**Kick-off: two-finger pneumatic radial gripper, size 80**

Plants that run their own assembly cells need a gripper whose two jaws swing right out of the way, so that the arm can draw straight back from a part. They own the cells and pay for every repair and every dropped part. We expect to build 600 a year. Works cost should stay under €450.

What it has to do:
- Carry workpieces of 2.7 kg. With the jaws parallel and 6 bar, grip with at least 500 N, summed over both jaws, at 90 mm from the pivots.
- Stand 30 N m on each jaw about its pivot.
- If the air fails, keep at least 100 N of that grip for as long as the stop lasts.
- Swing each jaw 90° from parallel. In crowded cells the fitter must be able to limit the total opening to as little as 30°.
- Open or close within 1 s, and still open fully at 4.5 bar. Plant air runs from 4.5 to 6.5 bar.
- Last 10 million cycles at 5 to 60 °C in dry, slightly dusty halls. The plant's own fitters renew seals and worn parts, using catalogue seals.

What it has to fit:
- Arm plates with four M6 screws on 64 x 16 mm and two 5 mm centring pins 64 mm apart.
- Existing fingers with two M6 threads 20 mm apart and a 6 mm pin midway.
- 6 mm air tube.
- The switches that the plants stock: M12 and M8 inductive, and round 4 mm magnetic cylinder switches. The plants supply these.

Limits: 2 kg without fingers. Closed, with air fittings and switch mounts, it must fit in 190 x 120 x 80 mm.

Processes and suppliers are open. Please come back with a layout, the grip worked out at parallel jaws, and a plain list of what remains to be tested.

The designer's answer:

**What 500 N at 90 mm asks of the drive**

The grip needs 45 N m over both jaws, but only near parallel. For the rest of the 90° the jaws move through air and need speed, not torque. The drive should therefore have a high ratio at the closed end and a low one in mid swing.

A rack and two pinions gives the same ratio everywhere. To turn each jaw 91° in a stroke of 34.1 mm, the pinion needs a pitch radius of 21.5 mm. A rod pull of 862 N then gives 18.5 N m, or about 206 N at 90 mm, before friction. That fails.

I use one piston with a crosshead. Each end of the crosshead carries a pin that runs in a straight slot in the jaw's lever. The slot stands at 79° and passes 12.6 mm beside the pivot. Near closure it works as a wedge.

**Bore 40, between the grip and the switch grooves**

At 6 bar the rod side of a 40 mm piston with a 12 mm rod gives 0.6 x 1,144 = 686 N. Closing springs add 193 N. I allow about 17 N for seal drag, which leaves 862 N.

At friction 0.12 each pin presses its slot with 431 / (cos 79° + 0.12 sin 79°) = 1.4 kN, at an arm of 19 mm. With the slot's friction added and the pivot's taken off, the pair gives about 55 N m, or 615 N at 90 mm. At friction 0.16 it is about 555 N.

A 32 mm bore would give about 420 N of grip, which is too little. A 50 mm bore would break into the grooves for the 4 mm switches, which come within 22.6 mm of the piston's axis. At 40 mm, 0.96 mm of wall remains between these grooves and the groove of the rear retaining ring.

**Grip without air**

A check valve would hold the grip only until the trapped air leaks away. Springs hold for as long as the stop lasts, so they sit on the rod side of the same piston and push it closed.

At full opening only 30.3 mm is left for a spring in the outer well. One spring with the same force and rate in 3.2 mm wire would be 32.7 mm long when solid. In 3 mm wire it would fit, but at 8 x 344 x 30.8 / (π x 3³) = 1,000 MPa before the correction for curvature. Two nested springs of 2.5 and 2.4 mm wire see about 850 and 815 MPa on the same basis. They are wound in opposite hands.

Together they give 193 N closed and 344 N open. At 4.5 bar the opening side has 0.45 x 1,257 = 565 N, so it still opens.

**Two housings from plate**

The cylinder housing is 73 mm long and the jaw housing 57 mm, both 80 x 50 mm. The split traps the guide bush between them without a fastener of its own. It also lets a plant replace a worn jaw housing and keep the cylinder, but the rod must come out first, and that takes the press fixture described below.

Both are 7075-T6, milled from plate and hard-anodised. Die casting would need a tool for each housing, spread over only 600 a year, and the bore, pivots and guide grooves would still have to be cut. The cost aim settles it for milling. Steel is too heavy: the jaw housing alone holds about 125 cm³, so steel would add some 0.6 kg and break the 2 kg limit.

Anodising closes the fits, so these are cut 0.03 mm wider. The cylinder bore is honed afterwards.

**Pins, slots and pivots**

The jaws are case-hardened 16MnCr5, milled and ground. Each lever is a fork round the 12 mm crosshead, so the pin is loaded on both sides. The drive pins are hardened 100Cr6. Their round bodies swivel in the crosshead, and flats 4.5 mm across slide in the slots. The flats spread 1.4 kN over about 49 mm², roughly 30 MPa, where a round pin would touch along a line.

Each pivot shaft is 5.96 mm and turns with its jaw, directly in the anodised cheeks. Bushes would wear longer, but they add four parts and four fits against the cost aim.

**When one finger touches first**

The whole rod force then works on one slot, and about 2 kN pushes the crosshead sideways. Two ground keys on the crosshead take this into grooves in the cheeks and keep most of it off the rod. The crosshead and rod are one piece of case-hardened 16MnCr5.

**Setting the opening**

A screw in a steel bar across the front stops the crosshead. It has 10.8 mm of run, which brings the opening down to about 97°. For less, an M6 angle screw in the crosshead is turned out to meet it: 22.5 mm out leaves 20°. A polyurethane buffer in its head takes the first 0.4 mm, then steel meets steel.

**Air, switches and bought parts**

Both M5 ports are on one side, each with a throttle screw and an elbow for 6 mm tube. Two plugged M3 ports in the mounting face allow a connection without hoses. Nothing inside is electric. Split holders take M12 switches, or M8 in a sleeve, and look at cams on the pivot shafts. A ring magnet on the piston serves the 4 mm switches.

Seals, O-rings, guide ring, rod bearing, snap ring and all screws but the angle screw are catalogue parts. Nitrile suits 5 to 60 °C and is cheap to renew.

**Building and repairing it**

1. The guide bush, with its bearing and seals, goes into the jaw housing. The cylinder housing closes over it with four M6 screws.
2. The rod goes in from the front. Each jaw slides along its open slot onto its pin.
3. The pivot shafts drop in from above and are locked by set screws.
4. The springs and piston go in from the rear, then the piston screw, cover and snap ring.
5. The stop bar, air fittings and switch mounts follow.

An M4 screw draws the cover out for service. The springs push on the piston, so fitters need a simple press fixture to change its seal. With the cover out, only the piston screw holds the springs, and loosened by itself it would let them shoot the piston at the fitter. Before release we must supply a fixture, proven on a full pair of springs, that holds the piston until they are slack. Still to be worked out are its hold on the housing, a way past it for the screw's key, and its travel: the outer spring is 64.4 mm long when fitted and 116 mm when free, so the piston must be let back 52 mm under a load that starts at 193 N. The model does not yet include this fixture.

**Check against the brief**

- Grip of 500 N: met at parallel by calculation, 555 to 615 N. It falls quickly with angle, to about 270 N at 10° open, so fingers must be cut to meet the work near parallel.
- 2.7 kg: met at rest. At friction 0.1 on the work, 555 N holds 55 N against a weight of 26.5 N. At 4.5 bar about 445 N holds 44 N, which leaves 18 N to accelerate the part, or about 6.7 m/s² upward. The brief gives no acceleration for the arm, so we must ask the buyer for it.
- 30 N m on a jaw: met where the load pushes the jaw open; the jaw's weakest section that way, the lever's fork, sees about 65 MPa, while the steel's core yields at about 600 MPa. A load that pushes the closed jaw further inward bends the thin side of the slot instead, at about 500 MPa without the notch at the slot's end: to be tested. The notch must be worked out first, and this side, now 5.1 mm thick, made thicker if the stress reaches yield. If one finger bears alone at 6.5 bar, its jaw sees about 45 N m. The steel stands this, at about 100 MPa in the fork, but wear will be faster.
- 100 N without air: 113 to 125 N by calculation, to be tested, since spring tolerances can use up most of the margin. Smooth parts at full weight would need friction above 0.2, so they need fingers that enclose them.
- 90° each, and settable to 30° in total: met, down to 20°.
- Opening at 4.5 bar: met, 565 N against 344 N.
- 1 s each way: to be tested.
- 10 million cycles: to be tested, above all the springs and the unbushed pivots. The jaw slot is open to dust and needs fresh grease, at an estimated 2 million strokes.
- Temperature: met by the choice of seals, as nitrile serves from about -20 to 100 °C; seal drag at 5 °C is to be tested.
- Repair by the plant: missed. Fitters can't safely change the piston seal, the rod seal, the springs, the rod bearing, the drive pins or a worn jaw housing until the press fixture is designed, proven and supplied.
- Arm plate, fingers and tube: met. The housing has M6 clearance holes on 64 x 16 mm and 5 mm pin holes 64 mm apart; each jaw has two M6 clearance holes 20 mm apart and a 6 mm pin hole midway; the elbows take 6 mm tube. The switches fit their seats of 12, 8 and 4.3 mm; their switching points are to be tested, since the cam's nose is only 3 mm wide.
- 2 kg: met, about 1.6 kg.
- 190 x 120 x 80 mm: met, 171 x 104 x 70 mm.
- €450: not costed, which must be done for 600 a year before release. Plate housings, unbushed pivots and catalogue seals serve it.

design.py (build123d, millimetres) builds the pieces and their assembly, and ends with product, the parts list, where each made piece names the folder of its shop programs. Its other words: bodies: what moves as one, the first standing still; joins: how the copies of a body hold; joints: a tree, each at 0 in the pose drawn; after: joints that move first; holds_by: the pair that keeps a setting, or hand, or load; flexible: thin and springy; stops: copies that meet at the end of a range; loops: pins that close a linkage; springs: their two ends; order: each copy with the way it comes from, and how far; show: about six seconds of the product at work; stands: false if it is held, hung or bolted down; mounted: what a wall, door or bench holds; yearly: how many are made in a year; spec: the ratings, loads, sizes and flows of such a product; drives: what moves each axis; tools: tool points with their payload; tolerances: datums, sizes and fits that matter, by piece. Part 1 of 2:

FILE: design.py
"""Pneumatic two-finger radial gripper, size 80: one piston swings both jaws through slotted levers."""

import math

from build123d import *


# Threads: pitch, clearance hole, head diameter, key
PITCH = {2.5: 0.45, 3: 0.5, 4: 0.7, 5: 0.8, 6: 1.0}
CLEAR = {2.5: 2.9, 6: 6.6}
HEAD = {2.5: 4.5, 6: 10}
KEY = {2.5: 2, 3: 1.5, 4: 2, 6: 5}
EDGE = 0.3  # broken edges and lead-ins
LEAD = 0.5  # lead-ins of the large seats
DRILL_POINT = 140  # solid carbide drills
GROWTH = 0.03  # the housings' fits are drawn as finished, and cut so much wider: hard anodising closes them again

# Both housings: y = 0 is their joint, z = 0 the mounting face
WIDTH, THICK = 80, 50
AXIS_Z = THICK / 2
TIE_X, TIE_INSET, TIE_THREAD = 35, 5.5, 13
TIES = [(x, z) for z in (TIE_INSET, THICK - TIE_INSET) for x in (-TIE_X, TIE_X)]
DOWEL_AT, DOWEL_D, DOWEL_L, DOWEL_HOLE = (-26, 16), 4, 10, 5.5  # clocks the housings
DOWEL_GRIP, DOWEL_SLIP_D = 0.01, 4.1  # 4 m6, tight in the jaw housing, whose anodising closes the hole by a further 0.025

# Cylinder housing
CYL_L = 73
BORE = 40  # honed after anodising
BUSH_D, BUSH_L, BUSH_PLAY = 44, 6, 0.1  # seat of the guide bush
RING_D, RING_ID, RING_T, RING_GROOVE, RING_LIP = 43.2, 38.6, 1.5, 1.6, 1.5  # groove for a snap ring SB 42
RAMP_D, RAMP_L = 42.8, 0.7  # leads the cover's O-ring out of that groove at 30 degrees
COVER_D, COVER_T, COVER_PLAY = 42, 4, 0.4  # seat of the rear cover, which bears on the ring
RING_END = CYL_L - RING_LIP
RING_Y = RING_END - RING_T
GROOVE_Y = RING_END - RING_GROOVE
COVER_Y = RING_Y - COVER_T
SHOULDER_Y = COVER_Y - COVER_PLAY
# The piston goes in through a mouth wider than its seal, where the rear passages end, and down a cone of 20 degrees
MOUTH_D, MOUTH_Y, BORE_END = 41.3, 63.8, 62
FLANGE, POCKET_L, POCKET_X, POCKET_DEEP, POCKET_R = 5, 28, 25, 11, 4.5  # a ball-end key reaches the screws at 20 degrees
POCKET_BLEND = 0.5
MOUNT_X, MOUNT_YS, MOUNT_SINK_D, MOUNT_SINK = 32, (42.5, 58.5), 11, 6  # for M6 cap screws, ISO 4762, flush
MOUNTS = [(x, y) for x in (-MOUNT_X, MOUNT_X) for y in MOUNT_YS]
CENTRING_D, CENTRING_DEEP = 5, 8  # 5 H7 for centring pins, ISO 8734
CENTRINGS = [(x, sum(MOUNT_YS) / 2) for x in (-MOUNT_X, MOUNT_X)]
SWITCH_X, SWITCH_D, SWITCH_DEEP, SWITCH_L = 10, 4.3, 2.4, 51.5  # C-slots for round 4 mm cylinder switches
NECK_W, NECK_END, NECK_DEEP, NECK_EDGE = 3.2, 20.3, 4, 0.2
LABEL_Y, LABEL_L, LABEL_W, LABEL_T, LABEL_GAP, LABEL_SINK = 13.5, 44.6, 12, 0.3, 0.2, 0.4
FLANGE_HOLE_X, FLANGE_HOLE_Y, FLANGE_HOLE_D, FLANGE_HOLE_DEEP = 28, 2.4, 2, 5
PORTS = {"open": (66, 21.5), "close": (23.5, 34)}  # y, z on the right side; M5 air ports
PORT_THREAD, PORT_DRILL = 7, 15
PASSAGE_D, PASSAGE_SHIFT, PASSAGE_END_X = 2, -1, 17  # meet the bore beyond the piston seal's travel
FLUTE_D, FLUTE_DEEP = 8, 1.2  # takes the front port's air past the piston's guide ring at full opening
FLUTE_END = PORTS["close"][0] + PASSAGE_SHIFT + PASSAGE_D / 2
FLUTE_OUT, FLUTE_UP = (BORE - FLUTE_D) / 2 + FLUTE_DEEP, (PORTS["close"][1] - AXIS_Z) / (BORE / 2 + FLUTE_DEEP)
FLUTE_AT = (FLUTE_OUT * math.sqrt(1 - FLUTE_UP ** 2), 0, AXIS_Z + FLUTE_OUT * FLUTE_UP)
DIRECT_X, DIRECT_YS = 15, (14, 65)  # plugged M3 ports for a hose-free connection
DIRECT_SINK_D, DIRECT_SINK, DIRECT_THREAD, DIRECT_TOP = 6, 3.2, 4.2, 14
PLUG_D, PLUG_HEAD, PLUG_THREAD, PLUG_WASHER = 5.5, 2.2, 4, 0.8

# Jaw housing
FORK_L, FORK_FLOOR, FORK_GAP = 57, 8, 22
PIVOT_X, PIVOT_Y, PIVOT_D = 32.5, -33, 6
PIVOT_DRILL, PIVOT_FLOOR, PIVOT_STEP, PIVOT_ACCESS = 5.8, 1.5, 0.5, 3.5  # the shaft stops on a floor, through which a screwdriver turns it
GUIDE_W, GUIDE_DEEP, GUIDE_END, GUIDE_R = 6, 2.6, -13.5, 10  # a groove in each cheek guides the crosshead
PILOT_D, PILOT_SEAT = 40, 8.7  # takes the guide bush's spigot
HOLDER_X, HOLDER_Y, HOLDER_PITCH, HOLDER_THREAD = 28, -14.7, 6, 7.5
BAR_PITCH, BAR_THREAD = 36, 14.5

# Jaw: origin on its pivot, tip toward -y, lever toward -x
JAW_T, JAW_W, JAW_TIP, JAW_HEEL = 15, 21.9, 46.5, 8.5
FINGER_HOLES = [(-20, CLEAR[6]), (-30, 6), (-40, CLEAR[6])]  # two M6 screws and a pin 6 H7 hold a finger
OVERTRAVEL, OPENING = 1, 90
SLOT_ANGLE, SLOT_OFFSET, SLOT_W, SLOT_START, SLOT_END = 79, 12.6, 4.53, 6.8, 23.5
PRONG_BACK, PRONG_FRONT, PRONG_NOSE, PRONG_TAPER = 5, 20, 17, 20  # the nose passes the crosshead's keys by 0.5
LEVER_KNEE, LEVER_FOOT, LEVER_R, LEVER_GAP, FORK_R = 3, -12, 6, 12.6, 0.5
HUB_BEVEL, BEVEL_ANGLE = 8.2, 45  # the fork's root clears the crosshead's end
SHAFT_D, SHAFT_L, SHAFT_EDGE = 5.96, 56.5, 0.6
SHAFT_Z = PIVOT_FLOOR + (FORK_GAP - JAW_W) / 2
SHAFT_SLOT_W, SHAFT_SLOT_DEEP = 1, 1  # square to the flat
# The set screw leans outward, so that a straight key reaches it through the open side of the closed gripper
SET_LEAN, SET_L, SET_SINK_D, SET_SEAT, SET_CLEAR, FLAT_R, FLAT_W = 25, 6, 5, 8, 11, 2.4, 4.2

# Drive pin: it swivels in the crosshead, and its flat ends slide in the jaw's slots
PIN_HOLE, PIN_D, PIN_L, PIN_BODY, PIN_FLATS, PIN_R = 7, 6.97, 21.8, 11.2, 4.5, 0.5

# Rod with its crosshead: origin between the pins
PIN_X = 16.5
CROSS_D, CROSS_FRONT, CROSS_REAR, CROSS_T, CROSS_EDGE = 46, 7.5, 6, 12, 2
GUIDE_KEY_W, GUIDE_KEY_TOP, GUIDE_KEY_R = 5.96, 13.4, 0.5  # two ground keys carry the wedges' side force into the cheeks
KEY_BEVEL, KEY_BEVEL_ANGLE = 4.5, 30  # clears the run-out of the grooves, also with the crosshead drawn back onto the bush
ROD_NOMINAL, ROD_D, ROD_END_Y, ROD_THREAD = 12, 11.97, 55, 14  # 12 f7
RELIEF_W, RELIEF_FLAT, RELIEF_DEEP, RELIEF_R = 2.5, 1.4, 0.3, 0.8  # grinding relief DIN 509 E
ROD_NOSE_D, ROD_NOSE = 11, 1.5

# Angle screw M6 in the crosshead: origin under its head. Turned out 22.5, it leaves 20 degrees of opening. It is longer than
# the stroke, so it can't drop out behind the stop bar; its key goes through the stop screw's hole
ANGLE_L, ANGLE_HEAD_D, ANGLE_HEAD, ANGLE_PROUD = 37, 10, 8, 0.3
ANGLE_NECK_D, ANGLE_NECK, ANGLE_TIP, ANGLE_CENTRE = 4.6, 2, 0.7, 1.6
ANGLE_KEY, KEY_PLAY, ANGLE_SOCKET, ANGLE_CHIP_ROOM = 3, 0.05, 2.6, 0.6
ANGLE_SINK_D, ANGLE_SINK_R = 10.4, 0.4
ANGLE_SINK, ANGLE_THREAD = ANGLE_HEAD - ANGLE_PROUD, ANGLE_L + PITCH[6]
PELLET_D, PELLET_GRIP, PELLET_L, PELLET_TOP, PELLET_AT = 2.5, 0.08, 3.5, 2.75, 6  # nylon, pressed in near the tip: the rod's thread squeezes it
# The buffer snaps into a cup in the head. After 0.4, a squeeze of 9%, the cup's steel rim takes the thrust
CUP_D, CUP_DEEP, CUP_GROOVE_D, CUP_GROOVE_W = 6.6, 4, 7.4, 1.5
BUFFER_D, BUFFER_ID, BUFFER_T, BUFFER_FOOT_D, BUFFER_FOOT = 6.2, 3.6, 4.4, 7.2, 1.4


def pin_place(jaw_angle):
    """y of the drive pins when the jaws stand so many degrees open from parallel."""
    slot = math.radians(SLOT_ANGLE - jaw_angle)
    return PIVOT_Y + ((PIVOT_X - PIN_X) * math.sin(slot) - SLOT_OFFSET) / math.cos(slot)


PIN_Y = round(pin_place(-OVERTRAVEL), 2)
STROKE = math.floor(100 * (PIN_Y - pin_place(OPENING))) / 100
PIN_RUN = math.sqrt(math.dist((PIN_X, PIN_Y), (PIVOT_X, PIVOT_Y)) ** 2 - SLOT_OFFSET ** 2) - math.sqrt((PIVOT_X - PIN_X) ** 2 - SLOT_OFFSET ** 2)  # along the slot
ROD_L = ROD_END_Y - PIN_Y
ANGLE_Y = PIN_Y - CROSS_FRONT + ANGLE_SINK
RIM_Y = ANGLE_Y - ANGLE_HEAD

# Guide bush: z = 0 in the housings' joint
SEAT_FIT = 0.08
SPIGOT_L, WELL_D, WELL_FLOOR, BOSS_D, BOSS_TOP = 8.3, 35.3, -6.5, 22, 11  # the well leaves the outer spring room to swell, at any size within EN 15800 grade 2
BUSH_GROOVE_D, BUSH_GROOVE_W = 40.8, 2.6  # for an O-ring 40 x 2
BEARING_D, BEARING_L, BEARING_SEAT, BEARING_GRIP = 14, 10, 10.3, 0.04  # for a wrapped bearing 12 x 14 x 10, ISO 3547
THROAT_D, GLAND_D, GLAND_Z, GLAND_W = 12.5, 18, 3.7, 4.6  # for a lip seal 12 x 18 x 4

# Piston: z = 0 on the outer spring's seat
PISTON_Y, PISTON_D, RIM_L, SKIRT_L = 57.9, 39.6, 5.8, 5.2
SEAL_ROOT_D, SEAL_GROOVE_Z, SEAL_GROOVE_W, SEAL_W = 31, 1.2, 3, 2.85  # for a double-acting seal 40 x 31 x 2.85
BAND_ROOT_D, BAND_GROOVE_W, BAND_W, BAND_PLAY, BAND_GAP = 37, 4.2, 4, 0.06, 2  # for a guide ring 40 x 37 x 4
HUB_D, HUB_L = 22, 9.9
INNER_WELL_D, INNER_WELL = 28.4, 4.1  # seats the inner spring, under the seal
CROWN_D, CROWN_LAND_D, CROWN_STEP = 25.9, 15, 0.3
PISTON_TOP = COVER_Y - PISTON_Y
SCREW_SEAT, SCREW_SINK_D = 1.7, 10.5
HUB_GROOVE_D, HUB_GROOVE_W, HUB_GROOVE_Z = 14.4, 2, -7.9  # for an O-ring 12 x 1.5
MAGNET_D, MAGNET_ID, MAGNET_T = 36, 26, 1.8

# Rear cover: z = 0 on its inner face
COVER_FIT, COVER_GROOVE_D, COVER_GROOVE_W, COVER_BOSS_D, COVER_H = 0.1, 39.6, 2, 34, 6.8  # for an O-ring 39 x 1.5
COVER_EDGE, PULLER_THREAD = 0.15, 4  # an M4 screw draws the cover out

# Closing springs, nested and of opposite hands: wire, outside diameter, active coils, free length. Valve spring wire VDSiCr,
# ends ground, shot-peened and preset. At full opening their coils keep the gaps of EN 13906-1 for repeated loading
OUTER_SPRING = (2.5, 33.8, 6.5, 116)
INNER_SPRING = (2.4, 27.4, 8.5, 105.5)
SPRING_L = PISTON_Y - WELL_FLOOR
INNER_L = SPRING_L + INNER_WELL

# Opening stop: a 3/8-16 UNC cap screw and its lock nut in a bar across the cheeks
BAR_W, BAR_T, BAR_L = 25, 12.5, 48
STOP_D, STOP_PITCH, STOP_L, STOP_HEAD_D, STOP_KEY = 9.525, 25.4 / 16, 31.75, 14.2, 7.9
NUT_AF, NUT_T, NUT_TURN = 14.2, 8.2, 10
KNURL_PITCH, KNURL_DEEP, STOP_BAND, BAR_SCREW_BAND = 0.7, 0.15, 2.8, 0.8  # straight knurls on the heads, above a plain band
BAR_Y = -FORK_L - BAR_T
STOP_Y = RIM_Y - STROKE - STOP_L
STOP_RUN = BAR_Y - NUT_T - STOP_Y

# Switch cam: origin on the shaft's axis, nose toward +x
CAM_L, CAM_W, CAM_H, CAM_NOSE, CAM_SCREW_X, CAM_Z = 16, 8, 10, 2.5, -5.5, 53.5
CAM_ANGLES = (74, -OVERTRAVEL)  # the left one reports closed, the right one open
SLIT = 0.8

# Sensor holder: origin between its two screws, clamp toward +x
HOLDER_IN, HOLDER_OUT, HOLDER_T, HOLDER_H, HOLDER_R = -5.5, 17.5, 12, 20, 1
SENSOR_D, SENSOR_Z, HOLDER_FOOT, SINK_D = 12, 12.5, 4, 5  # takes an M12 proximity switch
SENSOR_X = PIVOT_X - HOLDER_X
PINCH_X, PINCH_SEAT, PINCH_THREAD_END = 14, 16, 4.5
SLEEVE_D, SLEEVE_ID, SLEEVE_L, SLEEVE_SLIT, SLEEVE_INSET = 11.98, 8, 10, 1, 0.4  # takes an M8 proximity switch

# Throttle elbows for 6 mm tube: z = 0 on the port's face
WASHER_D, WASHER_T = 8, 1.2
BANJO_L, BANJO_W, ELBOW_L, ELBOW_D, COLLAR_D, TUBE_D = 9.4, 10, 19.5, 10.2, 11, 6
BANJO_MID = WASHER_T + BANJO_L / 2
THROTTLE_SEAT = 2 * WASHER_T + BANJO_L
THROTTLE_THREAD = 5
ELBOW_LEANS = {"open": -10, "close": 19}

UP = (Align.CENTER, Align.CENTER, Align.MIN)
DOWN = (Align.CENTER, Align.CENTER, Align.MAX)


def face_at(origin, normal):
    """The place of a hole's mouth, with z pointing out of the metal."""
    return Plane(origin, z_dir=normal).location


def hole(d, depth, lead=0.0):
    """A hole with a chamfered mouth at each current location."""
    Cylinder(d / 2, depth, align=DOWN, mode=Mode.SUBTRACT)
    if lead:
        Cone(d / 2, d / 2 + lead, lead, align=DOWN, mode=Mode.SUBTRACT)


def core_depth(size, depth):
    """The tap drill runs on two pitches under the thread."""
    return depth + 2 * PITCH[size]


def tapped(size, depth):
    hole(size, depth, 0.2)
    hole(size - PITCH[size], core_depth(size, depth))


def drill_point(d):
    Cone(0, d / 2, d / 2 / math.tan(math.radians(DRILL_POINT / 2)), align=DOWN, mode=Mode.SUBTRACT)


def key_socket(across_flats, top, depth):
    with BuildSketch(Plane.XY.offset(top)) as socket:
        RegularPolygon(across_flats / 2, 6, major_radius=False)
    extrude(socket.sketch, amount=-depth, mode=Mode.SUBTRACT)


def half_section(points, plane=Plane.XZ):
    """The outline (radius, height) of a turned piece."""
    with BuildSketch(plane) as section:
        with BuildLine():
            Polyline(*points, close=True)
        make_face()
    return section.sketch


def on_lever(along, beside):
    """A point of the jaw, measured from the pivot along its slot and inward across it."""
    c, s = math.cos(math.radians(SLOT_ANGLE)), math.sin(math.radians(SLOT_ANGLE))
    return (-along * c - beside * s, along * s - beside * c)


# Corners of the jaw with their radii, clockwise from the heel
JAW_OUTLINE = [
    (JAW_T / 2, JAW_HEEL, 0),
    (JAW_T / 2, -JAW_TIP, 0),
    (-JAW_T / 2, -JAW_TIP, 0),
    (-JAW_T / 2, LEVER_FOOT, LEVER_R),
    (*on_lever(LEVER_KNEE, PRONG_FRONT), LEVER_R),
    (*on_lever(PRONG_TAPER, PRONG_FRONT), LEVER_R),
    (*on_lever(SLOT_END, PRONG_NOSE), 0),
    (*on_lever(SLOT_END, PRONG_BACK), 1.5),
    (0, JAW_HEEL, LEVER_R),
]
CAM_OUTLINE = [
    (-CAM_L / 2, CAM_W / 2, 0),
    (CAM_L / 2 - CAM_NOSE, CAM_W / 2, 0),
    (CAM_L / 2, CAM_W / 2 - CAM_NOSE, 0),
    (CAM_L / 2, CAM_NOSE - CAM_W / 2, 0),
    (CAM_L / 2 - CAM_NOSE, -CAM_W / 2, 0),
    (-CAM_L / 2, -CAM_W / 2, 0),
]


def make_cylinder_housing():
    with BuildPart() as housing:
        Box(WIDTH, CYL_L, THICK, align=(Align.CENTER, Align.MIN, Align.MIN))
        # Corner pockets for the heads of the housing screws
        with BuildSketch(Plane.XY, Plane.XY.offset(THICK - POCKET_DEEP)):
            with Locations(*[(side * WIDTH / 2, FLANGE + POCKET_L / 2) for side in (-1, 1)]):
                RectangleRounded(WIDTH - 2 * POCKET_X, POCKET_L, POCKET_R)
        extrude(amount=POCKET_DEEP, mode=Mode.SUBTRACT)
        floors = [edge for z in (POCKET_DEEP, THICK - POCKET_DEEP) for edge in housing.edges().filter_by_position(Axis.Z, z - 0.1, z + 0.1)]
        fillet([edge for edge in floors if abs(edge.center().X) < WIDTH / 2 - 1], POCKET_BLEND)
        broad = housing.faces().sort_by(Axis.Z)
        corners = housing.edges().filter_by(Axis.Z).group_by(SortBy.LENGTH)[-1]
        chamfer(broad[0].edges() + broad[-1].edges() + corners, EDGE)
        # Bore, with the seats of guide bush and cover and the ring's groove
        seat = BUSH_L + BUSH_PLAY
        bore = half_section([
            (0, 0), (BUSH_D / 2 + LEAD, 0), (BUSH_D / 2, LEAD), (BUSH_D / 2, seat), (BORE / 2, seat),
            (BORE / 2, BORE_END), (MOUTH_D / 2, MOUTH_Y), (MOUTH_D / 2, SHOULDER_Y), (COVER_D / 2, SHOULDER_Y),
            (COVER_D / 2, GROOVE_Y - RAMP_L), (RAMP_D / 2, GROOVE_Y), (RING_D / 2, GROOVE_Y), (RING_D / 2, RING_END), (COVER_D / 2, RING_END),
            (COVER_D / 2, CYL_L - LEAD), (COVER_D / 2 + LEAD, CYL_L), (0, CYL_L)], Plane.XY.offset(AXIS_Z))
        revolve(bore, Axis((0, 0, AXIS_Z), (0, 1, 0)), mode=Mode.SUBTRACT)
        with Locations(face_at(FLUTE_AT, (0, -1, 0))):
            hole(FLUTE_D, FLUTE_END)
        # Joint face
        with Locations(*[face_at((x, 0, z), (0, -1, 0)) for x, z in TIES]):
            hole(CLEAR[6], FLANGE)
        with Locations(face_at((DOWEL_AT[0], 0, DOWEL_AT[1]), (0, -1, 0))):
            hole(DOWEL_SLIP_D, DOWEL_HOLE, EDGE)
        # Label face: mounting holes, switch grooves, label recess
        with Locations(*[(x, y, THICK) for x, y in MOUNTS]):
            hole(MOUNT_SINK_D, MOUNT_SINK, EDGE)
        with Locations(*[(x, y, THICK - MOUNT_SINK) for x, y in MOUNTS]):
            hole(CLEAR[6], THICK - MOUNT_SINK, LEAD)
        with Locations(*[(x, FLANGE_HOLE_Y, THICK) for x in (-FLANGE_HOLE_X, FLANGE_HOLE_X)]):
            hole(FLANGE_HOLE_D, FLANGE_HOLE_DEEP, EDGE)
        with Locations(*[face_at((x, CYL_L, THICK - SWITCH_DEEP), (0, 1, 0)) for x in (-SWITCH_X, SWITCH_X)]):
            hole(SWITCH_D, SWITCH_L)
        for width, depth, taper in ((NECK_W, NECK_DEEP, 0), (NECK_W + 2 * NECK_EDGE, NECK_EDGE, 45)):
            with BuildSketch(Plane.XY.offset(THICK)):
                with Locations((-SWITCH_X, CYL_L), (SWITCH_X, CYL_L)):
                    SlotCenterToCenter(2 * (CYL_L - NECK_END) - NECK_W, width, rotation=90)
            extrude(amount=-depth, taper=taper, mode=Mode.SUBTRACT)
        with BuildSketch(Plane.XY.offset(THICK)):
            with Locations((0, LABEL_Y)):
                SlotOverall(LABEL_L + 2 * LABEL_GAP, LABEL_W + 2 * LABEL_GAP)
        extrude(amount=-LABEL_SINK, mode=Mode.SUBTRACT)
        # Air ports in the side
        with Locations(*[face_at((WIDTH / 2, y, z), (1, 0, 0)) for y, z in PORTS.values()]):
            hole(5, PORT_THREAD, 0.2)
            hole(5 - PITCH[5], PORT_DRILL)
        with Locations(*[face_at((WIDTH / 2, y + PASSAGE_SHIFT, z), (1, 0, 0)) for y, z in PORTS.values()]):
            hole(PASSAGE_D, WIDTH / 2 - PASSAGE_END_X)
        # Mounting face: direct ports and centring holes
        with Locations(*[face_at((DIRECT_X, y, 0), (0, 0, -1)) for y in DIRECT_YS]):
            hole(DIRECT_SINK_D, DIRECT_SINK)
            hole(3, DIRECT_SINK + DIRECT_THREAD)
            hole(3 - PITCH[3], core_depth(3, DIRECT_SINK + DIRECT_THREAD))
            hole(PASSAGE_D, DIRECT_TOP)
        with Locations(*[face_at((x, y, 0), (0, 0, -1)) for x, y in CENTRINGS]):
            hole(CENTRING_D, CENTRING_DEEP, EDGE)
        with Locations(*[face_at((x, y, 0), (0, 0, -1)) for x, y in MOUNTS]):
            hole(CLEAR[6], 1, EDGE)
    return housing.part


def make_jaw_housing():
    with BuildPart() as housing:
        Box(WIDTH, FORK_L, THICK, align=(Align.CENTER, Align.MAX, Align.MIN))
        chamfer(housing.edges(), EDGE)
        # Slot for the jaws, with a lead-in at the front
        floor, half = -FORK_FLOOR, FORK_GAP / 2
        with BuildSketch(Plane.YZ):
            with Locations((0, AXIS_Z)):
                Polygon((floor, -half), (floor, half), (EDGE - FORK_L, half), (-FORK_L, half + EDGE),
                        (-FORK_L, -half - EDGE), (EDGE - FORK_L, -half), align=None)
        extrude(amount=WIDTH / 2, both=True, mode=Mode.SUBTRACT)
        # Guide grooves, with the run-out of the cutter and a lead-in at the front
        with BuildSketch(Plane.YZ):
            with Locations(*[(-FORK_L, AXIS_Z + side * (half + GUIDE_DEEP - GUIDE_R)) for side in (-1, 1)]):
                SlotCenterToCenter(2 * (FORK_L + GUIDE_END), 2 * GUIDE_R)
        extrude(amount=GUIDE_W / 2, both=True, mode=Mode.SUBTRACT)
        with BuildSketch(Plane.XZ.offset(FORK_L)):
            with Locations((0, AXIS_Z)):
                Rectangle(GUIDE_W + 2 * EDGE, FORK_GAP + 2 * (GUIDE_DEEP + EDGE))
        extrude(amount=-EDGE, taper=45, mode=Mode.SUBTRACT)
        # Pivot bores, in line through both cheeks
        with Locations(*[(x, PIVOT_Y, THICK) for x in (-PIVOT_X, PIVOT_X)]):
            hole(PIVOT_D, THICK - PIVOT_FLOOR - PIVOT_STEP, EDGE)
            hole(PIVOT_DRILL, THICK - PIVOT_FLOOR)
        with Locations(*[face_at((x, PIVOT_Y, 0), (0, 0, -1)) for x in (-PIVOT_X, PIVOT_X)]):
            hole(PIVOT_ACCESS, PIVOT_FLOOR, EDGE)
        # Joint face
        with Locations(face_at((0, 0, AXIS_Z), (0, 1, 0))):
            hole(PILOT_D, PILOT_SEAT, EDGE)
        with Locations(*[face_at((x, 0, z), (0, 1, 0)) for x, z in TIES]):
            tapped(6, TIE_THREAD)
        with Locations(face_at((DOWEL_AT[0], 0, DOWEL_AT[1]), (0, 1, 0))):
            hole(DOWEL_D, DOWEL_HOLE, EDGE)
        # Threads for the sensor holders and the stop bar
        with Locations((0, HOLDER_Y, THICK)):
            with GridLocations(2 * HOLDER_X, HOLDER_PITCH, 2, 2):
                tapped(2.5, HOLDER_THREAD)
        with Locations(*[face_at((0, -FORK_L, AXIS_Z + side * BAR_PITCH / 2), (0, -1, 0)) for side in (-1, 1)]):
            tapped(6, BAR_THREAD)
    return housing.part


def make_jaw():
    with BuildPart() as jaw:
        with BuildSketch() as outline:
            Polygon(*[(x, y) for x, y, _ in reversed(JAW_OUTLINE)], align=None)
            for x, y, radius in JAW_OUTLINE:
                if radius:
                    fillet(outline.vertices().sort_by_distance((x, y, 0))[0], radius)
        extrude(amount=JAW_W / 2, both=True)
        sides = jaw.faces().sort_by(Axis.Z)
        chamfer(sides[0].edges() + sides[-1].edges(), EDGE)
        # The lever is forked round the crosshead
        for angle, root in ((0, JAW_HEEL), (BEVEL_ANGLE, HUB_BEVEL), (90, JAW_T / 2)):
            with BuildSketch(Plane.YZ.rotated((0, 0, angle))):
                with Locations((root + JAW_TIP / 2, 0)):
                    RectangleRounded(JAW_TIP, LEVER_GAP, FORK_R)
            extrude(amount=JAW_TIP, both=True, mode=Mode.SUBTRACT)
        # Open slot for the drive pin: a wedge near closure, a short lever in mid swing
        with BuildSketch():
            with Locations(on_lever(SLOT_END, SLOT_OFFSET)):
                SlotCenterToCenter(2 * (SLOT_END - SLOT_START), SLOT_W, rotation=-SLOT_ANGLE)
            Polygon(*[on_lever(along, SLOT_OFFSET + beside) for along, beside in (
                (SLOT_END - SLOT_W / 2 - LEAD, 0), (SLOT_END + 1, -SLOT_W / 2 - LEAD - 1), (SLOT_END + 1, SLOT_W / 2 + LEAD + 1))], align=None)
        extrude(amount=JAW_W, both=True, mode=Mode.SUBTRACT)
        with Locations(*[face_at((0, 0, way * JAW_W / 2), (0, 0, way)) for way in (-1, 1)]):
            hole(PIVOT_D, JAW_W / 2, EDGE)
        for y, d in FINGER_HOLES:
            with Locations(face_at((-JAW_T / 2, y, 0), (-1, 0, 0))):
                hole(d, JAW_T, EDGE)
        with Locations(Rot(0, 0, -SET_LEAN) * face_at((0, SET_CLEAR, 0), (0, 1, 0))):
            hole(SET_SINK_D, SET_CLEAR - SET_SEAT)
            hole(4, SET_CLEAR)
    return jaw.part


def make_pivot_shaft():
    with BuildPart() as shaft:
        Cylinder(SHAFT_D / 2, SHAFT_L, align=UP)
        chamfer(shaft.edges().filter_by(GeomType.CIRCLE), SHAFT_EDGE)
        # Cross groove: the jaw's set screw bears on its flat floor
        with Locations((0, FLAT_R, AXIS_Z - SHAFT_Z)):
            Box(SHAFT_D, SHAFT_D, FLAT_W, align=(Align.CENTER, Align.MIN, Align.CENTER), mode=Mode.SUBTRACT)
        Box(SHAFT_SLOT_W, SHAFT_D, SHAFT_SLOT_DEEP, align=UP, mode=Mode.SUBTRACT)
    return shaft.part


def make_drive_pin():
    with BuildPart() as pin:
        Cylinder(PIN_D / 2, PIN_L)
        chamfer(pin.edges().filter_by(GeomType.CIRCLE), LEAD)
        with BuildSketch(Plane.XZ):
            with GridLocations(PIN_FLATS + PIN_D, PIN_BODY + PIN_L, 2, 2):
                RectangleRounded(PIN_D, PIN_L, PIN_R)
        extrude(amount=PIN_D, both=True, mode=Mode.SUBTRACT)
    return pin.part


def make_piston_rod():
    r, front, rear, root = CROSS_D / 2, -CROSS_FRONT, CROSS_REAR, ROD_D / 2 - RELIEF_DEEP
    with BuildPart() as rod:
        outline = half_section([
            (0, front), (r - CROSS_EDGE, front), (r, front + CROSS_EDGE), (r, rear - CROSS_EDGE), (r - CROSS_EDGE, rear),
            (root, rear), (root, rear + RELIEF_FLAT), (ROD_D / 2, rear + RELIEF_W),
            (ROD_D / 2, ROD_L - ROD_NOSE), (ROD_NOSE_D / 2, ROD_L), (0, ROD_L)], Plane.XY)
        with BuildSketch() as section:
            add(outline)
            fillet(section.vertices().sort_by_distance((root, rear, 0))[0], RELIEF_R)
        revolve(axis=Axis.Y)
        # Four corners are cut away, and leave two arms for the pins and two keys for the cheeks
        with BuildSketch(Plane.XZ):
            with GridLocations(GUIDE_KEY_W + r, CROSS_T + r, 2, 2):
                RectangleRounded(r, r, GUIDE_KEY_R)
        extrude(amount=r, both=True, mode=Mode.SUBTRACT)
        with BuildSketch(Plane.YZ):
            low = GUIDE_KEY_TOP - KEY_BEVEL * math.tan(math.radians(KEY_BEVEL_ANGLE))
            Polygon((front, GUIDE_KEY_TOP), (rear - KEY_BEVEL, GUIDE_KEY_TOP), (rear, low), (rear, r), (front, r), align=None)
            mirror(about=Plane.XZ)
        extrude(amount=r, both=True, mode=Mode.SUBTRACT)
        with Locations(*[face_at((x, 0, way * CROSS_T / 2), (0, 0, way)) for x in (-PIN_X, PIN_X) for way in (-1, 1)]):
            hole(PIN_HOLE, CROSS_T / 2, EDGE)
        with Locations(face_at((0, ROD_L, 0), (0, 1, 0))):
            tapped(6, ROD_THREAD)
        with Locations(face_at((0, front, 0), (0, -1, 0))):
            hole(ANGLE_SINK_D, ANGLE_SINK)
        fillet(rod.edges(Select.LAST).sort_by(Axis.Y)[-1], ANGLE_SINK_R)
        with Locations(face_at((0, front + ANGLE_SINK, 0), (0, -1, 0))):
            tapped(6, ANGLE_THREAD)
        with Locations(face_at((0, ROD_L - core_depth(6, ROD_THREAD), 0), (0, 1, 0)),
                       face_at((0, front + ANGLE_SINK + core_depth(6, ANGLE_THREAD), 0), (0, -1, 0))):
            drill_point(6 - PITCH[6])
    return rod.part


def make_angle_screw():
    r, top, floor = ANGLE_HEAD_D / 2, ANGLE_HEAD, ANGLE_HEAD - CUP_DEEP
    with BuildPart() as screw:
        revolve(half_section([
            (0, ANGLE_CENTRE / 2 - ANGLE_L), (ANGLE_CENTRE / 2, -ANGLE_L), (3 - ANGLE_TIP, -ANGLE_L), (3, ANGLE_TIP - ANGLE_L),
            (3, -ANGLE_NECK), (ANGLE_NECK_D / 2, -ANGLE_NECK), (ANGLE_NECK_D / 2, 0), (r - LEAD, 0), (r, LEAD), (r, top), (0, top)]), Axis.Z)
        with Locations((0, 0, top)):
            hole(CUP_D, CUP_DEEP, EDGE / 2)
        with Locations((0, 0, floor)):
            Cylinder(CUP_GROOVE_D / 2, CUP_GROOVE_W, align=UP, mode=Mode.SUBTRACT)
            hole(ANGLE_KEY, ANGLE_SOCKET + ANGLE_CHIP_ROOM)
        key_socket(ANGLE_KEY + KEY_PLAY, floor, ANGLE_SOCKET)
        with Locations(face_at((3, 0, PELLET_AT - ANGLE_L), (1, 0, 0))):
            hole(PELLET_D, 3 - PELLET_TOP + PELLET_L)
    return screw.part


def make_lock_pellet():
    with BuildPart() as pellet:
        Cylinder((PELLET_D + PELLET_GRIP) / 2, PELLET_L, align=DOWN)
        chamfer(pellet.faces().sort_by(Axis.Z)[0].edges(), EDGE)
    return pellet.part


def make_piston():
    r, seal_end = PISTON_D / 2, SEAL_GROOVE_Z + SEAL_GROOVE_W
    with BuildPart() as piston:
        revolve(half_section([
            (0, -HUB_L), (HUB_D / 2 - LEAD, -HUB_L), (HUB_D / 2, LEAD - HUB_L), (HUB_D / 2, -SKIRT_L), (r - EDGE, -SKIRT_L), (r, EDGE - SKIRT_L),
            (r, -BAND_GROOVE_W), (BAND_ROOT_D / 2, -BAND_GROOVE_W), (BAND_ROOT_D / 2, 0), (r, 0),
            (r, SEAL_GROOVE_Z), (SEAL_ROOT_D / 2, SEAL_GROOVE_Z), (SEAL_ROOT_D / 2, seal_end), (r, seal_end),
            (r, RIM_L - LEAD), (r - LEAD, RIM_L), (CROWN_D / 2, RIM_L), (CROWN_D / 2, PISTON_TOP - CROWN_STEP - EDGE),
            (CROWN_D / 2 - EDGE, PISTON_TOP - CROWN_STEP), (CROWN_LAND_D / 2 + CROWN_STEP, PISTON_TOP - CROWN_STEP),
            (CROWN_LAND_D / 2, PISTON_TOP), (0, PISTON_TOP)]), Axis.Z)
        # Wells for the springs: the skirt guides the outer one, the hub the inner one
        for outside, floor in ((WELL_D, 0), (INNER_WELL_D, INNER_WELL)):
            with BuildSketch(Plane.XY.offset(-SKIRT_L)):
                Circle(outside / 2)
                Circle(HUB_D / 2, mode=Mode.SUBTRACT)
            extrude(amount=SKIRT_L + floor, mode=Mode.SUBTRACT)
        with Locations((0, 0, PISTON_TOP)):
            hole(SCREW_SINK_D, PISTON_TOP - SCREW_SEAT)
            hole(CLEAR[6], PISTON_TOP + HUB_L)
        # Socket for the rod, with the groove of its O-ring
        with Locations(face_at((0, 0, -HUB_L), (0, 0, -1))):
            hole(ROD_NOMINAL, ROD_END_Y - PISTON_Y + HUB_L, EDGE)
        with Locations((0, 0, HUB_GROOVE_Z)):
            Cylinder(HUB_GROOVE_D / 2, HUB_GROOVE_W, align=UP, mode=Mode.SUBTRACT)
    return piston.part


def make_guide_bush():
    spigot, body, land = (PILOT_D - SEAT_FIT) / 2, (BUSH_D - SEAT_FIT) / 2, (BUSH_L - BUSH_GROOVE_W) / 2
    with BuildPart() as bush:
        revolve(half_section([
            (0, -SPIGOT_L), (spigot - LEAD, -SPIGOT_L), (spigot, LEAD - SPIGOT_L), (spigot, 0), (body, 0),
            (body, land), (BUSH_GROOVE_D / 2, land), (BUSH_GROOVE_D / 2, BUSH_L - land), (body, BUSH_L - land),
            (body, BUSH_L - LEAD), (body - LEAD, BUSH_L), (WELL_D / 2, BUSH_L), (WELL_D / 2, WELL_FLOOR),
            (BOSS_D / 2, WELL_FLOOR), (BOSS_D / 2, BOSS_TOP - LEAD), (BOSS_D / 2 - LEAD, BOSS_TOP), (0, BOSS_TOP)]), Axis.Z)
        with Locations(face_at((0, 0, -SPIGOT_L), (0, 0, -1))):
            hole(BEARING_D, BEARING_SEAT, LEAD)
            hole(THROAT_D, SPIGOT_L + BOSS_TOP)
        with Locations((0, 0, GLAND_Z)):
            Cylinder(GLAND_D / 2, GLAND_W, align=UP, mode=Mode.SUBTRACT)
    return bush.part


def make_rear_cover():
    r, land = (COVER_D - COVER_FIT) / 2, (COVER_T - COVER_GROOVE_W) / 2
    with BuildPart() as cover:
        revolve(half_section([
            (0, 0), (r - COVER_EDGE, 0), (r, COVER_EDGE), (r, land), (COVER_GROOVE_D / 2, land), (COVER_GROOVE_D / 2, COVER_T - land),
            (r, COVER_T - land), (r, COVER_T), (COVER_BOSS_D / 2, COVER_T), (COVER_BOSS_D / 2, COVER_H - LEAD),
            (COVER_BOSS_D / 2 - LEAD, COVER_H), (0, COVER_H)]), Axis.Z)
        with Locations((0, 0, COVER_H)):
            tapped(4, PULLER_THREAD)
    return cover.part


def tube(outside, inside, length):
    with BuildPart() as ring:
        with BuildSketch():
            Circle(outside / 2)
            Circle(inside / 2, mode=Mode.SUBTRACT)
        extrude(amount=length)
    return ring.part


def make_outer_spring():
    wire, outside, *_ = OUTER_SPRING
    return tube(outside, outside - 2 * wire, SPRING_L)


def make_inner_spring():
    wire, outside, *_ = INNER_SPRING
    return tube(outside, outside - 2 * wire, INNER_L)


def make_stop_bar():
    with BuildPart() as bar:
        Box(BAR_W, BAR_L, BAR_T, align=UP)
        chamfer(bar.edges().filter_by(Plane.XY), EDGE)
        for z, way in ((BAR_T, 1), (0, -1)):
            with Locations(*[face_at((0, side * BAR_PITCH / 2, z), (0, 0, way)) for side in (-1, 1)]):
                hole(CLEAR[6], BAR_T / 2, 0.2)
            with Locations(face_at((0, 0, z), (0, 0, way))):
                hole(STOP_D, BAR_T / 2, 0.2)
    return bar.part


def make_stop_buffer():
    foot = BUFFER_FOOT_D / 2
    with BuildPart() as buffer:
        revolve(half_section([
            (BUFFER_ID / 2, 0), (foot - LEAD, 0), (foot, LEAD), (foot, BUFFER_FOOT), (BUFFER_D / 2, BUFFER_FOOT),
            (BUFFER_D / 2, BUFFER_T), (BUFFER_ID / 2, BUFFER_T)]), Axis.Z)
    return buffer.part


def make_switch_cam():
    with BuildPart() as cam:
        with BuildSketch():
            Polygon(*[(x, y) for x, y, _ in reversed(CAM_OUTLINE)], align=None)
        extrude(amount=CAM_H)
        with Locations(face_at((0, 0, 0), (0, 0, -1))):
            hole(PIVOT_D, CAM_H, EDGE)
        Box(CAM_L / 2, SLIT, CAM_H, align=(Align.MAX, Align.CENTER, Align.MIN), mode=Mode.SUBTRACT)
        with Locations(face_at((CAM_SCREW_X, -CAM_W / 2, CAM_H / 2), (0, -1, 0))):
            hole(CLEAR[2.5], CAM_W / 2)
            hole(2.5, CAM_W)
    return cam.part


def make_sensor_holder():
    with BuildPart() as holder:
        with Locations((HOLDER_IN, 0, 0)):
            Box(HOLDER_OUT - HOLDER_IN, HOLDER_T, HOLDER_H, align=(Align.MIN, Align.CENTER, Align.MIN))
        fillet(holder.edges().filter_by(Axis.Z).group_by(Axis.X)[-1], HOLDER_R)
        # The foot screws lie under the sensor's bore
        with Locations(*[(0, side * HOLDER_PITCH / 2, HOLDER_H) for side in (-1, 1)]):
            hole(SINK_D, HOLDER_H - HOLDER_FOOT)
            hole(CLEAR[2.5], HOLDER_H)
        with Locations(face_at((SENSOR_X, -HOLDER_T / 2, SENSOR_Z), (0, -1, 0))):
            hole(SENSOR_D, HOLDER_T)
        with Locations((SENSOR_X, 0, SENSOR_Z)):
            Box(HOLDER_OUT, HOLDER_T, SLIT, align=(Align.MIN, Align.CENTER, Align.CENTER), mode=Mode.SUBTRACT)
        with Locations((PINCH_X, 0, HOLDER_H)):
            hole(SINK_D, HOLDER_H - PINCH_SEAT)
            hole(CLEAR[2.5], HOLDER_H - SENSOR_Z)
            tapped(2.5, HOLDER_H - PINCH_THREAD_END)
    return holder.part


def make_reducing_sleeve():
    with BuildPart() as sleeve:
        Cylinder(SLEEVE_D / 2, SLEEVE_L, align=UP)
        chamfer(sleeve.faces().sort_by(Axis.Z)[-1].edges(), EDGE)
        with Locations((0, 0, SLEEVE_L)):
            hole(SLEEVE_ID, SLEEVE_L)
        Box(SLEEVE_D, SLEEVE_SLIT, SLEEVE_L, align=(Align.MIN, Align.CENTER, Align.MIN), mode=Mode.SUBTRACT)
    return sleeve.part


def make_label():
    with BuildPart() as label:
        with BuildSketch():
            SlotOverall(LABEL_L, LABEL_W)
        extrude(amount=LABEL_T)
    return label.part


# Bought parts

def cap_screw(d, length, head=None, key=None, band=None):
    """With band, the head is knurled from that height on."""
    r = (head or HEAD[d]) / 2
    with BuildPart() as screw:
        Cylinder(d / 2, length, align=DOWN)
        Cylinder(r, d, align=UP)
        rims = screw.edges().filter_by(GeomType.CIRCLE).sort_by(Axis.Z)
        chamfer([rims[0], rims[-1]], min(d / 10, 0.6))
        key_socket(key or KEY[d], d, 0.55 * d)
        if band:
            with BuildSketch(Plane.XY.offset(band)):
                with PolarLocations(r, 6 * round(math.pi * r / 3 / KNURL_PITCH)):
                    RegularPolygon(KNURL_DEEP, 4)
            extrude(amount=d, mode=Mode.SUBTRACT)
    return screw.part


def set_screw(d, length):
    with BuildPart() as screw:
        Cylinder(d / 2, length, align=DOWN)
        chamfer(screw.faces().sort_by(Axis.Z)[0].edges(), 0.12 * d)
        key_socket(KEY[d], 0, d / 2)
    return screw.part


def make_port_plug():
    with BuildPart() as plug:
        Cylinder(1.5, PLUG_THREAD, align=DOWN)
        Cylinder(PLUG_D / 2, PLUG_HEAD, align=UP)
        key_socket(KEY[3], PLUG_HEAD, 1.5)
    return plug.part


def dowel(d, length):
    with BuildPart() as pin:
        Cylinder(d / 2, length, align=UP)
        chamfer(pin.edges().filter_by(GeomType.CIRCLE), d / 10)
    return pin.part


def o_ring(bore, cord):
    with BuildPart() as ring:
        Torus((bore + cord) / 2, cord / 2)
    return ring.part


def hexagon(across_flats, bottom, height):
    """A hexagon with its corners turned off at both ends."""
    flat, corner = across_flats / 2 - 0.1, across_flats / math.sqrt(3) + 0.1
    bevel = (corner - flat) * math.tan(math.radians(30))
    with BuildPart() as block:
        with BuildSketch(Plane.XY.offset(bottom)):
            RegularPolygon(across_flats / 2, 6, major_radius=False)
        extrude(amount=height)
        top = bottom + height
        revolve(half_section([(0, bottom), (flat, bottom), (corner, bottom + bevel), (corner, top - bevel), (flat, top), (0, top)]),
                Axis.Z, mode=Mode.INTERSECT)
    return block.part


def make_stop_nut():
    blank = hexagon(NUT_AF, 0, NUT_T)
    with BuildPart() as nut:
        add(blank)
        with Locations((0, 0, NUT_T)):
            hole(STOP_D, NUT_T, EDGE)
    return nut.part


def make_piston_seal():
    """Slim double-acting seal, drawn unsqueezed: a broad foot and a round crest."""
    root, shoulder, crest = SEAL_ROOT_D / 2 - 0.1, SEAL_ROOT_D / 2 + 1.5, BORE / 2 + 0.5
    with BuildPart() as seal:
        with BuildSketch(Plane.XZ):
            with Locations((root, 0)):
                Rectangle(shoulder - root, SEAL_W, align=(Align.MIN, Align.CENTER))
            with Locations(((root + crest) / 2 + 0.1, 0)):
                SlotOverall(crest - root - 0.2, 2)
        revolve(axis=Axis.Z)
    return seal.part


def make_rod_seal():
    """U-cup, drawn unsqueezed, with its lips toward the pressure."""
    inner, outer = ROD_NOMINAL / 2, GLAND_D / 2
    with BuildPart() as seal:
        revolve(half_section([
            (inner + 0.1, 0), (outer, 0), (outer, 2), (outer + 0.3, 3.6), (outer - 0.5, 4), ((inner + outer) / 2, 2),
            (inner + 0.5, 4), (inner - 0.3, 3.6), (inner + 0.1, 2)]), Axis.Z)
    return seal.part


def split_ring(outside, inside, length, gap):
    with BuildPart() as ring:
        with BuildSketch():
            Circle(outside / 2)
            Circle(inside / 2, mode=Mode.SUBTRACT)
            Rectangle(outside, gap, align=(Align.MIN, Align.CENTER), mode=Mode.SUBTRACT)
        extrude(amount=length)
    return ring.part


def make_throttle_screw():
    """Hollow banjo screw; its needle, inside, is set at the slotted end."""
    head = hexagon(8, THROTTLE_SEAT, 3.6)
    top = THROTTLE_SEAT + 6.5
    with BuildPart() as screw:
        with Locations((0, 0, -THROTTLE_THREAD)):
            Cylinder(2.5, THROTTLE_THREAD + top, align=UP)
        chamfer(screw.edges().filter_by(GeomType.CIRCLE), 0.4)
        add(head)
        with Locations((0, 0, top)):
            Box(5, 0.8, 1, align=DOWN, mode=Mode.SUBTRACT)
        with Locations((0, 0, BANJO_MID + 1.5)):
            hole(2.5, THROTTLE_THREAD + BANJO_MID + 1.5)
        with Locations((0, 0, BANJO_MID)):
            Cylinder(1.1, 5, rotation=(0, 90, 0), mode=Mode.SUBTRACT)
    return screw.part


def make_air_elbow():
    """Banjo body with a push-in socket along +x; z = 0 in its middle."""
    with BuildPart() as elbow:
        Box(BANJO_W, BANJO_W, BANJO_L)
        fillet(elbow.edges().filter_by(Axis.Z).group_by(Axis.X)[0], 4)
        revolve(half_section([
            (BANJO_W / 2, 0), (BANJO_W / 2, BANJO_L / 2 - 0.2), (BANJO_W / 2 + 0.6, ELBOW_D / 2), (ELBOW_L - 2.8, ELBOW_D / 2),
            (ELBOW_L - 2.4, ELBOW_D / 2 - 0.4), (ELBOW_L - 2.4, 4), (ELBOW_L - 1.2, 4), (ELBOW_L - 1.2, COLLAR_D / 2),
            (ELBOW_L - 0.3, COLLAR_D / 2), (ELBOW_L, COLLAR_D / 2 - 0.3), (ELBOW_L, 0)], Plane.XY), Axis.X)
        Cylinder(2.55, BANJO_L, mode=Mode.SUBTRACT)
        Cylinder(3.6, 4.5, mode=Mode.SUBTRACT)
        with Locations(face_at((ELBOW_L, 0, 0), (1, 0, 0))):
            hole(TUBE_D, 12, 0.2)
            hole(3.5, ELBOW_L)
    return elbow.part


# Places

def on_axis(y, x=0, z=AXIS_Z):
    """Parallel to the piston, with the piece's z toward the rear."""
    return Location((x, y, z), (-90, 0, 0))


def from_front(y, x=0, z=AXIS_Z):
    """Parallel to the piston, with the piece's z toward the jaws."""
    return Location((x, y, z), (90, 0, 0))


def at_port(name, out=0):
    """On a port's axis, with the piece's x along the elbow."""
    (y, z), lean = PORTS[name], math.radians(ELBOW_LEANS[name])
    return Plane((WIDTH / 2 + out, y, z), x_dir=(0, math.sin(lean), math.cos(lean)), z_dir=(1, 0, 0)).location

SIDES = (-1, 1)
SET_WAY = SET_LEAN + OVERTRAVEL
PIN_TURN = 90 - SLOT_ANGLE - OVERTRAVEL
JAW_PLACES = [Location((side * PIVOT_X, PIVOT_Y, AXIS_Z), (0, 0, -side * OVERTRAVEL)) * Rot(0, 90 - 90 * side, 0) for side in SIDES]
CAM_PLACES = [Location((side * PIVOT_X, PIVOT_Y, CAM_Z), (0, 0, angle)) for side, angle in zip(SIDES, CAM_ANGLES)]
HOLDER_PLACES = [Location((side * HOLDER_X, HOLDER_Y, THICK), (0, 0, 90 - 90 * side)) for side in SIDES]

if __name__ == "__main__":
    jaw, shaft, cam, holder, sleeve = make_jaw(), make_pivot_shaft(), make_switch_cam(), make_sensor_holder(), make_reducing_sleeve()
    m6x16, m6x25, m25x10, m25x8 = cap_screw(6, 16), cap_screw(6, 25, band=BAR_SCREW_BAND), cap_screw(2.5, 10), cap_screw(2.5, 8)
    jaw_screw, plug, drive_pin = set_screw(4, SET_L), make_port_plug(), make_drive_pin()
    elbow, throttle, port_seal = make_air_elbow(), make_throttle_screw(), tube(WASHER_D, 5, WASHER_T)
    plug_seal = tube(PLUG_D, 3, PLUG_WASHER)
    assembly = Compound(children=[
        Location((0, 0, 0)) * make_cylinder_housing(),  # Cylinder housing-1
        Location((0, 0, 0)) * make_jaw_housing(),  # Jaw housing-1
        *[on_axis(FLANGE, x, z) * m6x16 for x, z in TIES],  # Housing screw
        on_axis(-DOWEL_L / 2, *DOWEL_AT) * dowel(DOWEL_D + DOWEL_GRIP, DOWEL_L),  # Dowel-1
        on_axis(0) * make_guide_bush(),  # Guide bush-1
        on_axis(BUSH_L / 2) * o_ring(40, 2),  # Bush O-ring-1
        on_axis(-SPIGOT_L) * tube(BEARING_D + BEARING_GRIP, ROD_NOMINAL, BEARING_L),  # Rod bearing-1
        on_axis(GLAND_Z) * make_rod_seal(),  # Rod seal-1
        on_axis(COVER_Y) * make_rear_cover(),  # Rear cover-1
        on_axis(COVER_Y + COVER_T / 2) * o_ring(39, 1.5),  # Cover O-ring-1
        on_axis(RING_Y) * split_ring(RING_D, RING_ID, RING_T, 7),  # Retaining ring-1
        on_axis(WELL_FLOOR) * make_outer_spring(),  # Outer spring-1
        on_axis(WELL_FLOOR) * make_inner_spring(),  # Inner spring-1
        on_axis(PISTON_Y) * make_piston(),  # Piston-1
        on_axis(PISTON_Y + SEAL_GROOVE_Z + SEAL_GROOVE_W / 2) * make_piston_seal(),  # Piston seal-1
        on_axis(PISTON_Y - (BAND_GROOVE_W + BAND_W) / 2) * Rot(0, 0, 90) * split_ring(BORE - BAND_PLAY, BAND_ROOT_D, BAND_W, BAND_GAP),  # Guide ring-1
        on_axis(PISTON_Y + HUB_GROOVE_Z + HUB_GROOVE_W / 2) * o_ring(12, 1.5),  # Hub O-ring-1
        on_axis(PISTON_Y + RIM_L) * tube(MAGNET_D, MAGNET_ID, MAGNET_T),  # Ring magnet-1
        on_axis(PISTON_Y + SCREW_SEAT) * cap_screw(6, 16),  # Piston screw, thread lock-1
        on_axis(PISTON_Y - HUB_L - 1) * o_ring(11.5, 2),  # Buffer ring-1
        Location((0, PIN_Y, AXIS_Z)) * make_piston_rod(),  # Piston rod-1
        *[Location((side * PIN_X, PIN_Y, AXIS_Z), (0, 0, side * PIN_TURN)) * drive_pin for side in SIDES],  # Drive pin
        from_front(ANGLE_Y) * make_angle_screw(),  # Angle screw-1
        from_front(ANGLE_Y) * face_at((PELLET_TOP, 0, PELLET_AT - ANGLE_L), (1, 0, 0)) * make_lock_pellet(),  # Lock pellet-1
        from_front(RIM_Y + CUP_DEEP) * make_stop_buffer(),  # Stop buffer-1
        *[place * jaw for place in JAW_PLACES],  # Jaw
        *[Location((side * PIVOT_X, PIVOT_Y, SHAFT_Z), (0, 0, -side * SET_WAY)) * shaft for side in SIDES],  # Pivot shaft
        *[place * Rot(0, 0, -SET_LEAN) * on_axis(FLAT_R + SET_L, 0, 0) * jaw_screw for place in JAW_PLACES],  # Set screw, thread lock
        *[place * cam for place in CAM_PLACES],  # Switch cam
        *[place * from_front(-CAM_W / 2, CAM_SCREW_X, CAM_H / 2) * m25x8 for place in CAM_PLACES],  # Cam screw
        *[place * holder for place in HOLDER_PLACES],  # Sensor holder
        *[place * Pos(0, side * HOLDER_PITCH / 2, HOLDER_FOOT) * m25x10 for place in HOLDER_PLACES for side in SIDES],  # Holder screw
        *[place * Pos(PINCH_X, 0, PINCH_SEAT) * m25x10 for place in HOLDER_PLACES],  # Pinch screw
        *[from_front(HOLDER_Y - HOLDER_T / 2 + SLEEVE_INSET + SLEEVE_L, side * PIVOT_X, THICK + SENSOR_Z) * Rot(0, 0, 90 + 90 * side) * sleeve for side in SIDES],  # Reducing sleeve
        from_front(-FORK_L) * make_stop_bar(),  # Stop bar-1
        *[from_front(BAR_Y, 0, AXIS_Z + side * BAR_PITCH / 2) * m6x25 for side in SIDES],  # Bar screw
        from_front(STOP_Y) * cap_screw(STOP_D, STOP_L, STOP_HEAD_D, STOP_KEY, STOP_BAND),  # Stop screw-1
        from_front(BAR_Y) * Rot(0, 0, 30 - NUT_TURN) * make_stop_nut(),  # Lock nut-1
        *[at_port(name) * throttle for name in PORTS],  # Throttle screw
        *[at_port(name, BANJO_MID) * elbow for name in PORTS],  # Air elbow
        *[at_port(name, out) * port_seal for name in PORTS for out in (0, THROTTLE_SEAT - WASHER_T)],  # Port seal
        *[face_at((DIRECT_X, y, DIRECT_SINK - PLUG_WASHER), (0, 0, -1)) * plug for y in DIRECT_YS],  # Port plug
        *[face_at((DIRECT_X, y, DIRECT_SINK), (0, 0, -1)) * plug_seal for y in DIRECT_YS],  # Plug seal
        Location((0, LABEL_Y, THICK - LABEL_SINK)) * make_label(),  # Label-1
    ])

# Air: 4.5 to 6.5 bar from an outside 5/2 valve, through two 6 mm tubes. The rear port opens the jaws, the front one
# closes them, and the springs close them when both are vented. Nothing on board is electric: proximity switches for
# the holders and grooves are accessories.
# At parallel and friction 0.12 the slots turn the rod's pull into 55 N m: a grip of 615 N at 90 from the pivots, or 125 N
# with no air; at 0.16, 555 and 113 N. The flats of the drive pins then bear 30 MPa.
# Grease: molybdenum disulphide on slots, drive pins, guide keys, pivots and the jaws' sides, renewed through the open slot
# every 2 million strokes; lithium grease on bore, rod, seals, guide ring and springs.
# Housing, bar and holder screws also go in with medium thread lock; the pinch screws of cams and holders go in dry.
BAR = 6
AIR_FORCE = BAR / 10 * math.pi / 4 * (BORE ** 2 - ROD_NOMINAL ** 2)
SLOT_WAY = math.radians(SLOT_ANGLE + OVERTRAVEL)
SWING = OPENING + OVERTRAVEL
ANGLE_TURN = round(360 * STROKE / PITCH[6])
STOP_TURN = math.floor(360 * STOP_RUN / STOP_PITCH)
OLIVE, CLEAR_ANODISED = "#98935a anodised aluminium", "#c4c6c8 anodised aluminium"
REAR, FRONT, TOP, BELOW, RIGHT = [0, 1, 0], [0, -1, 0], [0, 0, 1], [0, 0, -1], [1, 0, 0]


def put(copies, way, travel):
    return {"put": copies.split("|"), "from": way, "travel": travel}


def thread(male, d, pitch, start, end):
    return [{"male": male, "d": d, "pitch": pitch, "from": [0, 0, start], "to": [0, 0, end]}]


def mouth(name):
    """A point just inside an elbow's tube socket."""
    return list((at_port(name, BANJO_MID) * Pos(ELBOW_L - 2, 0, 0)).position)


product = {
    "name": "Pneumatic two-finger radial gripper, size 80",
    "yearly": 600,
    "pieces": {
        "Cylinder housing": {"folder": "cylinder_housing", "material": "aluminium 7075-T6", "finish": OLIVE},
        "Jaw housing": {"folder": "jaw_housing", "material": "aluminium 7075-T6", "finish": OLIVE},
        "Guide bush": {"folder": "guide_bush", "material": "aluminium 7075-T6", "finish": CLEAR_ANODISED},
        "Rear cover": {"folder": "rear_cover", "material": "aluminium 7075-T6", "finish": OLIVE},
        "Piston": {"folder": "piston", "material": "aluminium 7075-T6", "finish": CLEAR_ANODISED},
        "Piston rod": {"folder": "piston_rod", "material": "case-hardening steel 16MnCr5", "finish": "steel",
                       "threads": [{"male": False, "d": 6, "pitch": PITCH[6], "from": [0, y, 0], "to": [0, y + depth, 0]}
                                   for y, depth in ((ANGLE_Y - PIN_Y, ANGLE_THREAD), (ROD_L, -ROD_THREAD))]},
        "Jaw": {"folder": "jaw", "material": "case-hardening steel 16MnCr5", "finish": "blackened steel"},
        "Drive pin": {"folder": "drive_pin", "material": "bearing steel 100Cr6", "finish": "steel"},
        "Angle screw": {"folder": "angle_screw", "material": "alloy steel 42CrMo4", "finish": "blackened steel",
                        "threads": thread(True, 6, PITCH[6], -ANGLE_NECK, -ANGLE_L)},
        "Lock pellet": {"folder": "lock_pellet", "material": "PA6", "finish": "white plastic"},
        "Pivot shaft": {"folder": "pivot_shaft", "material": "bearing steel 100Cr6", "finish": "steel"},
        "Outer spring": {"folder": "outer_spring", "material": "spring steel", "finish": "steel"},
        "Inner spring": {"folder": "inner_spring", "material": "spring steel", "finish": "steel"},
        "Stop bar": {"folder": "stop_bar", "material": "steel C45", "finish": "blackened steel",
                     "threads": thread(False, STOP_D, STOP_PITCH, BAR_T, 0)},
        "Stop buffer": {"folder": "stop_buffer", "material": "TPU", "finish": "black rubber"},
        "Switch cam": {"folder": "switch_cam", "material": "mild steel S235", "finish": "nickel"},
        "Sensor holder": {"folder": "sensor_holder", "material": "aluminium 6061-T6", "finish": "#1e1f20 anodised aluminium"},
        "Reducing sleeve": {"folder": "reducing_sleeve", "material": "acetal (POM)", "finish": "black plastic"},
        "Label": {"folder": "label", "material": "PET", "finish": "#1f4fb8 plastic"},
        "Housing screw": {"bought": "ISO4762 M6x16", "finish": "zinc steel"},
        "Piston screw, thread lock": {"bought": "ISO4762 M6x16"},
        "Bar screw": {"bought": "ISO4762 M6x25", "finish": "zinc steel"},
        "Holder screw": {"bought": "ISO4762 M2.5x10", "finish": "blackened steel"},
        "Pinch screw": {"bought": "ISO4762 M2.5x10", "finish": "zinc steel"},
        "Cam screw": {"bought": "ISO4762 M2.5x8", "finish": "zinc steel"},
        "Set screw, thread lock": {"bought": "ISO4026 M4x6"},
        "Dowel": {"bought": "ISO2338 4x10"},
        "Bush O-ring": {"bought": "ORING 40x2", "material": "rubber NBR"},
        "Cover O-ring": {"bought": "ORING 39x1.5", "material": "rubber NBR"},
        "Hub O-ring": {"bought": "ORING 12x1.5", "material": "rubber NBR"},
        "Buffer ring": {"bought": "ORING 11.5x2", "material": "rubber NBR"},
        "Piston seal": {"bought": "double-acting pneumatic piston seal NBR 40 x 31 x 2.85", "material": "rubber NBR", "finish": "black rubber", "grams": 1.5},
        "Guide ring": {"bought": "split piston guide ring POM 40 x 37 x 4", "material": "acetal (POM)", "finish": "white plastic", "grams": 1, "flexible": True},
        "Rod seal": {"bought": "pneumatic rod lip seal NBR 12 x 18 x 4", "material": "rubber NBR", "finish": "black rubber", "grams": 0.6},
        "Rod bearing": {"bought": "wrapped plain bearing ISO 3547 12 x 14 x 10, PTFE on bronze", "material": "phosphor bronze", "finish": "bronze", "grams": 3},
        "Ring magnet": {"bought": "bonded NdFeB ring magnet 36 x 26 x 1.8", "finish": "dark grey plastic", "grams": 5},
        "Retaining ring": {"bought": "snap ring for bores SB 42 (circlip)", "material": "spring steel", "finish": "blackened steel", "grams": 3.3, "flexible": True},
        "Stop screw": {"bought": "socket cap screw 3/8-16 UNC x 1 1/4, ASME B18.3", "material": "alloy steel 42CrMo4", "finish": "blackened steel", "grams": 25,
                       "threads": thread(True, STOP_D, STOP_PITCH, 0, -STOP_L)},
        "Lock nut": {"bought": "hexagon nut 3/8-16 UNC, ASME B18.2.2", "material": "steel C45", "finish": "zinc steel", "grams": 7,
                     "threads": thread(False, STOP_D, STOP_PITCH, NUT_T, 0)},
        "Throttle screw": {"bought": "banjo flow control screw M5, exhaust throttle, 10 bar", "material": "brass C360", "finish": "nickel", "grams": 4,
                           "threads": thread(True, 5, PITCH[5], 0, -THROTTLE_THREAD)},
        "Air elbow": {"bought": "push-in banjo elbow M5 for 6 mm tube, 10 bar", "material": "brass C360", "finish": "nickel", "grams": 9},
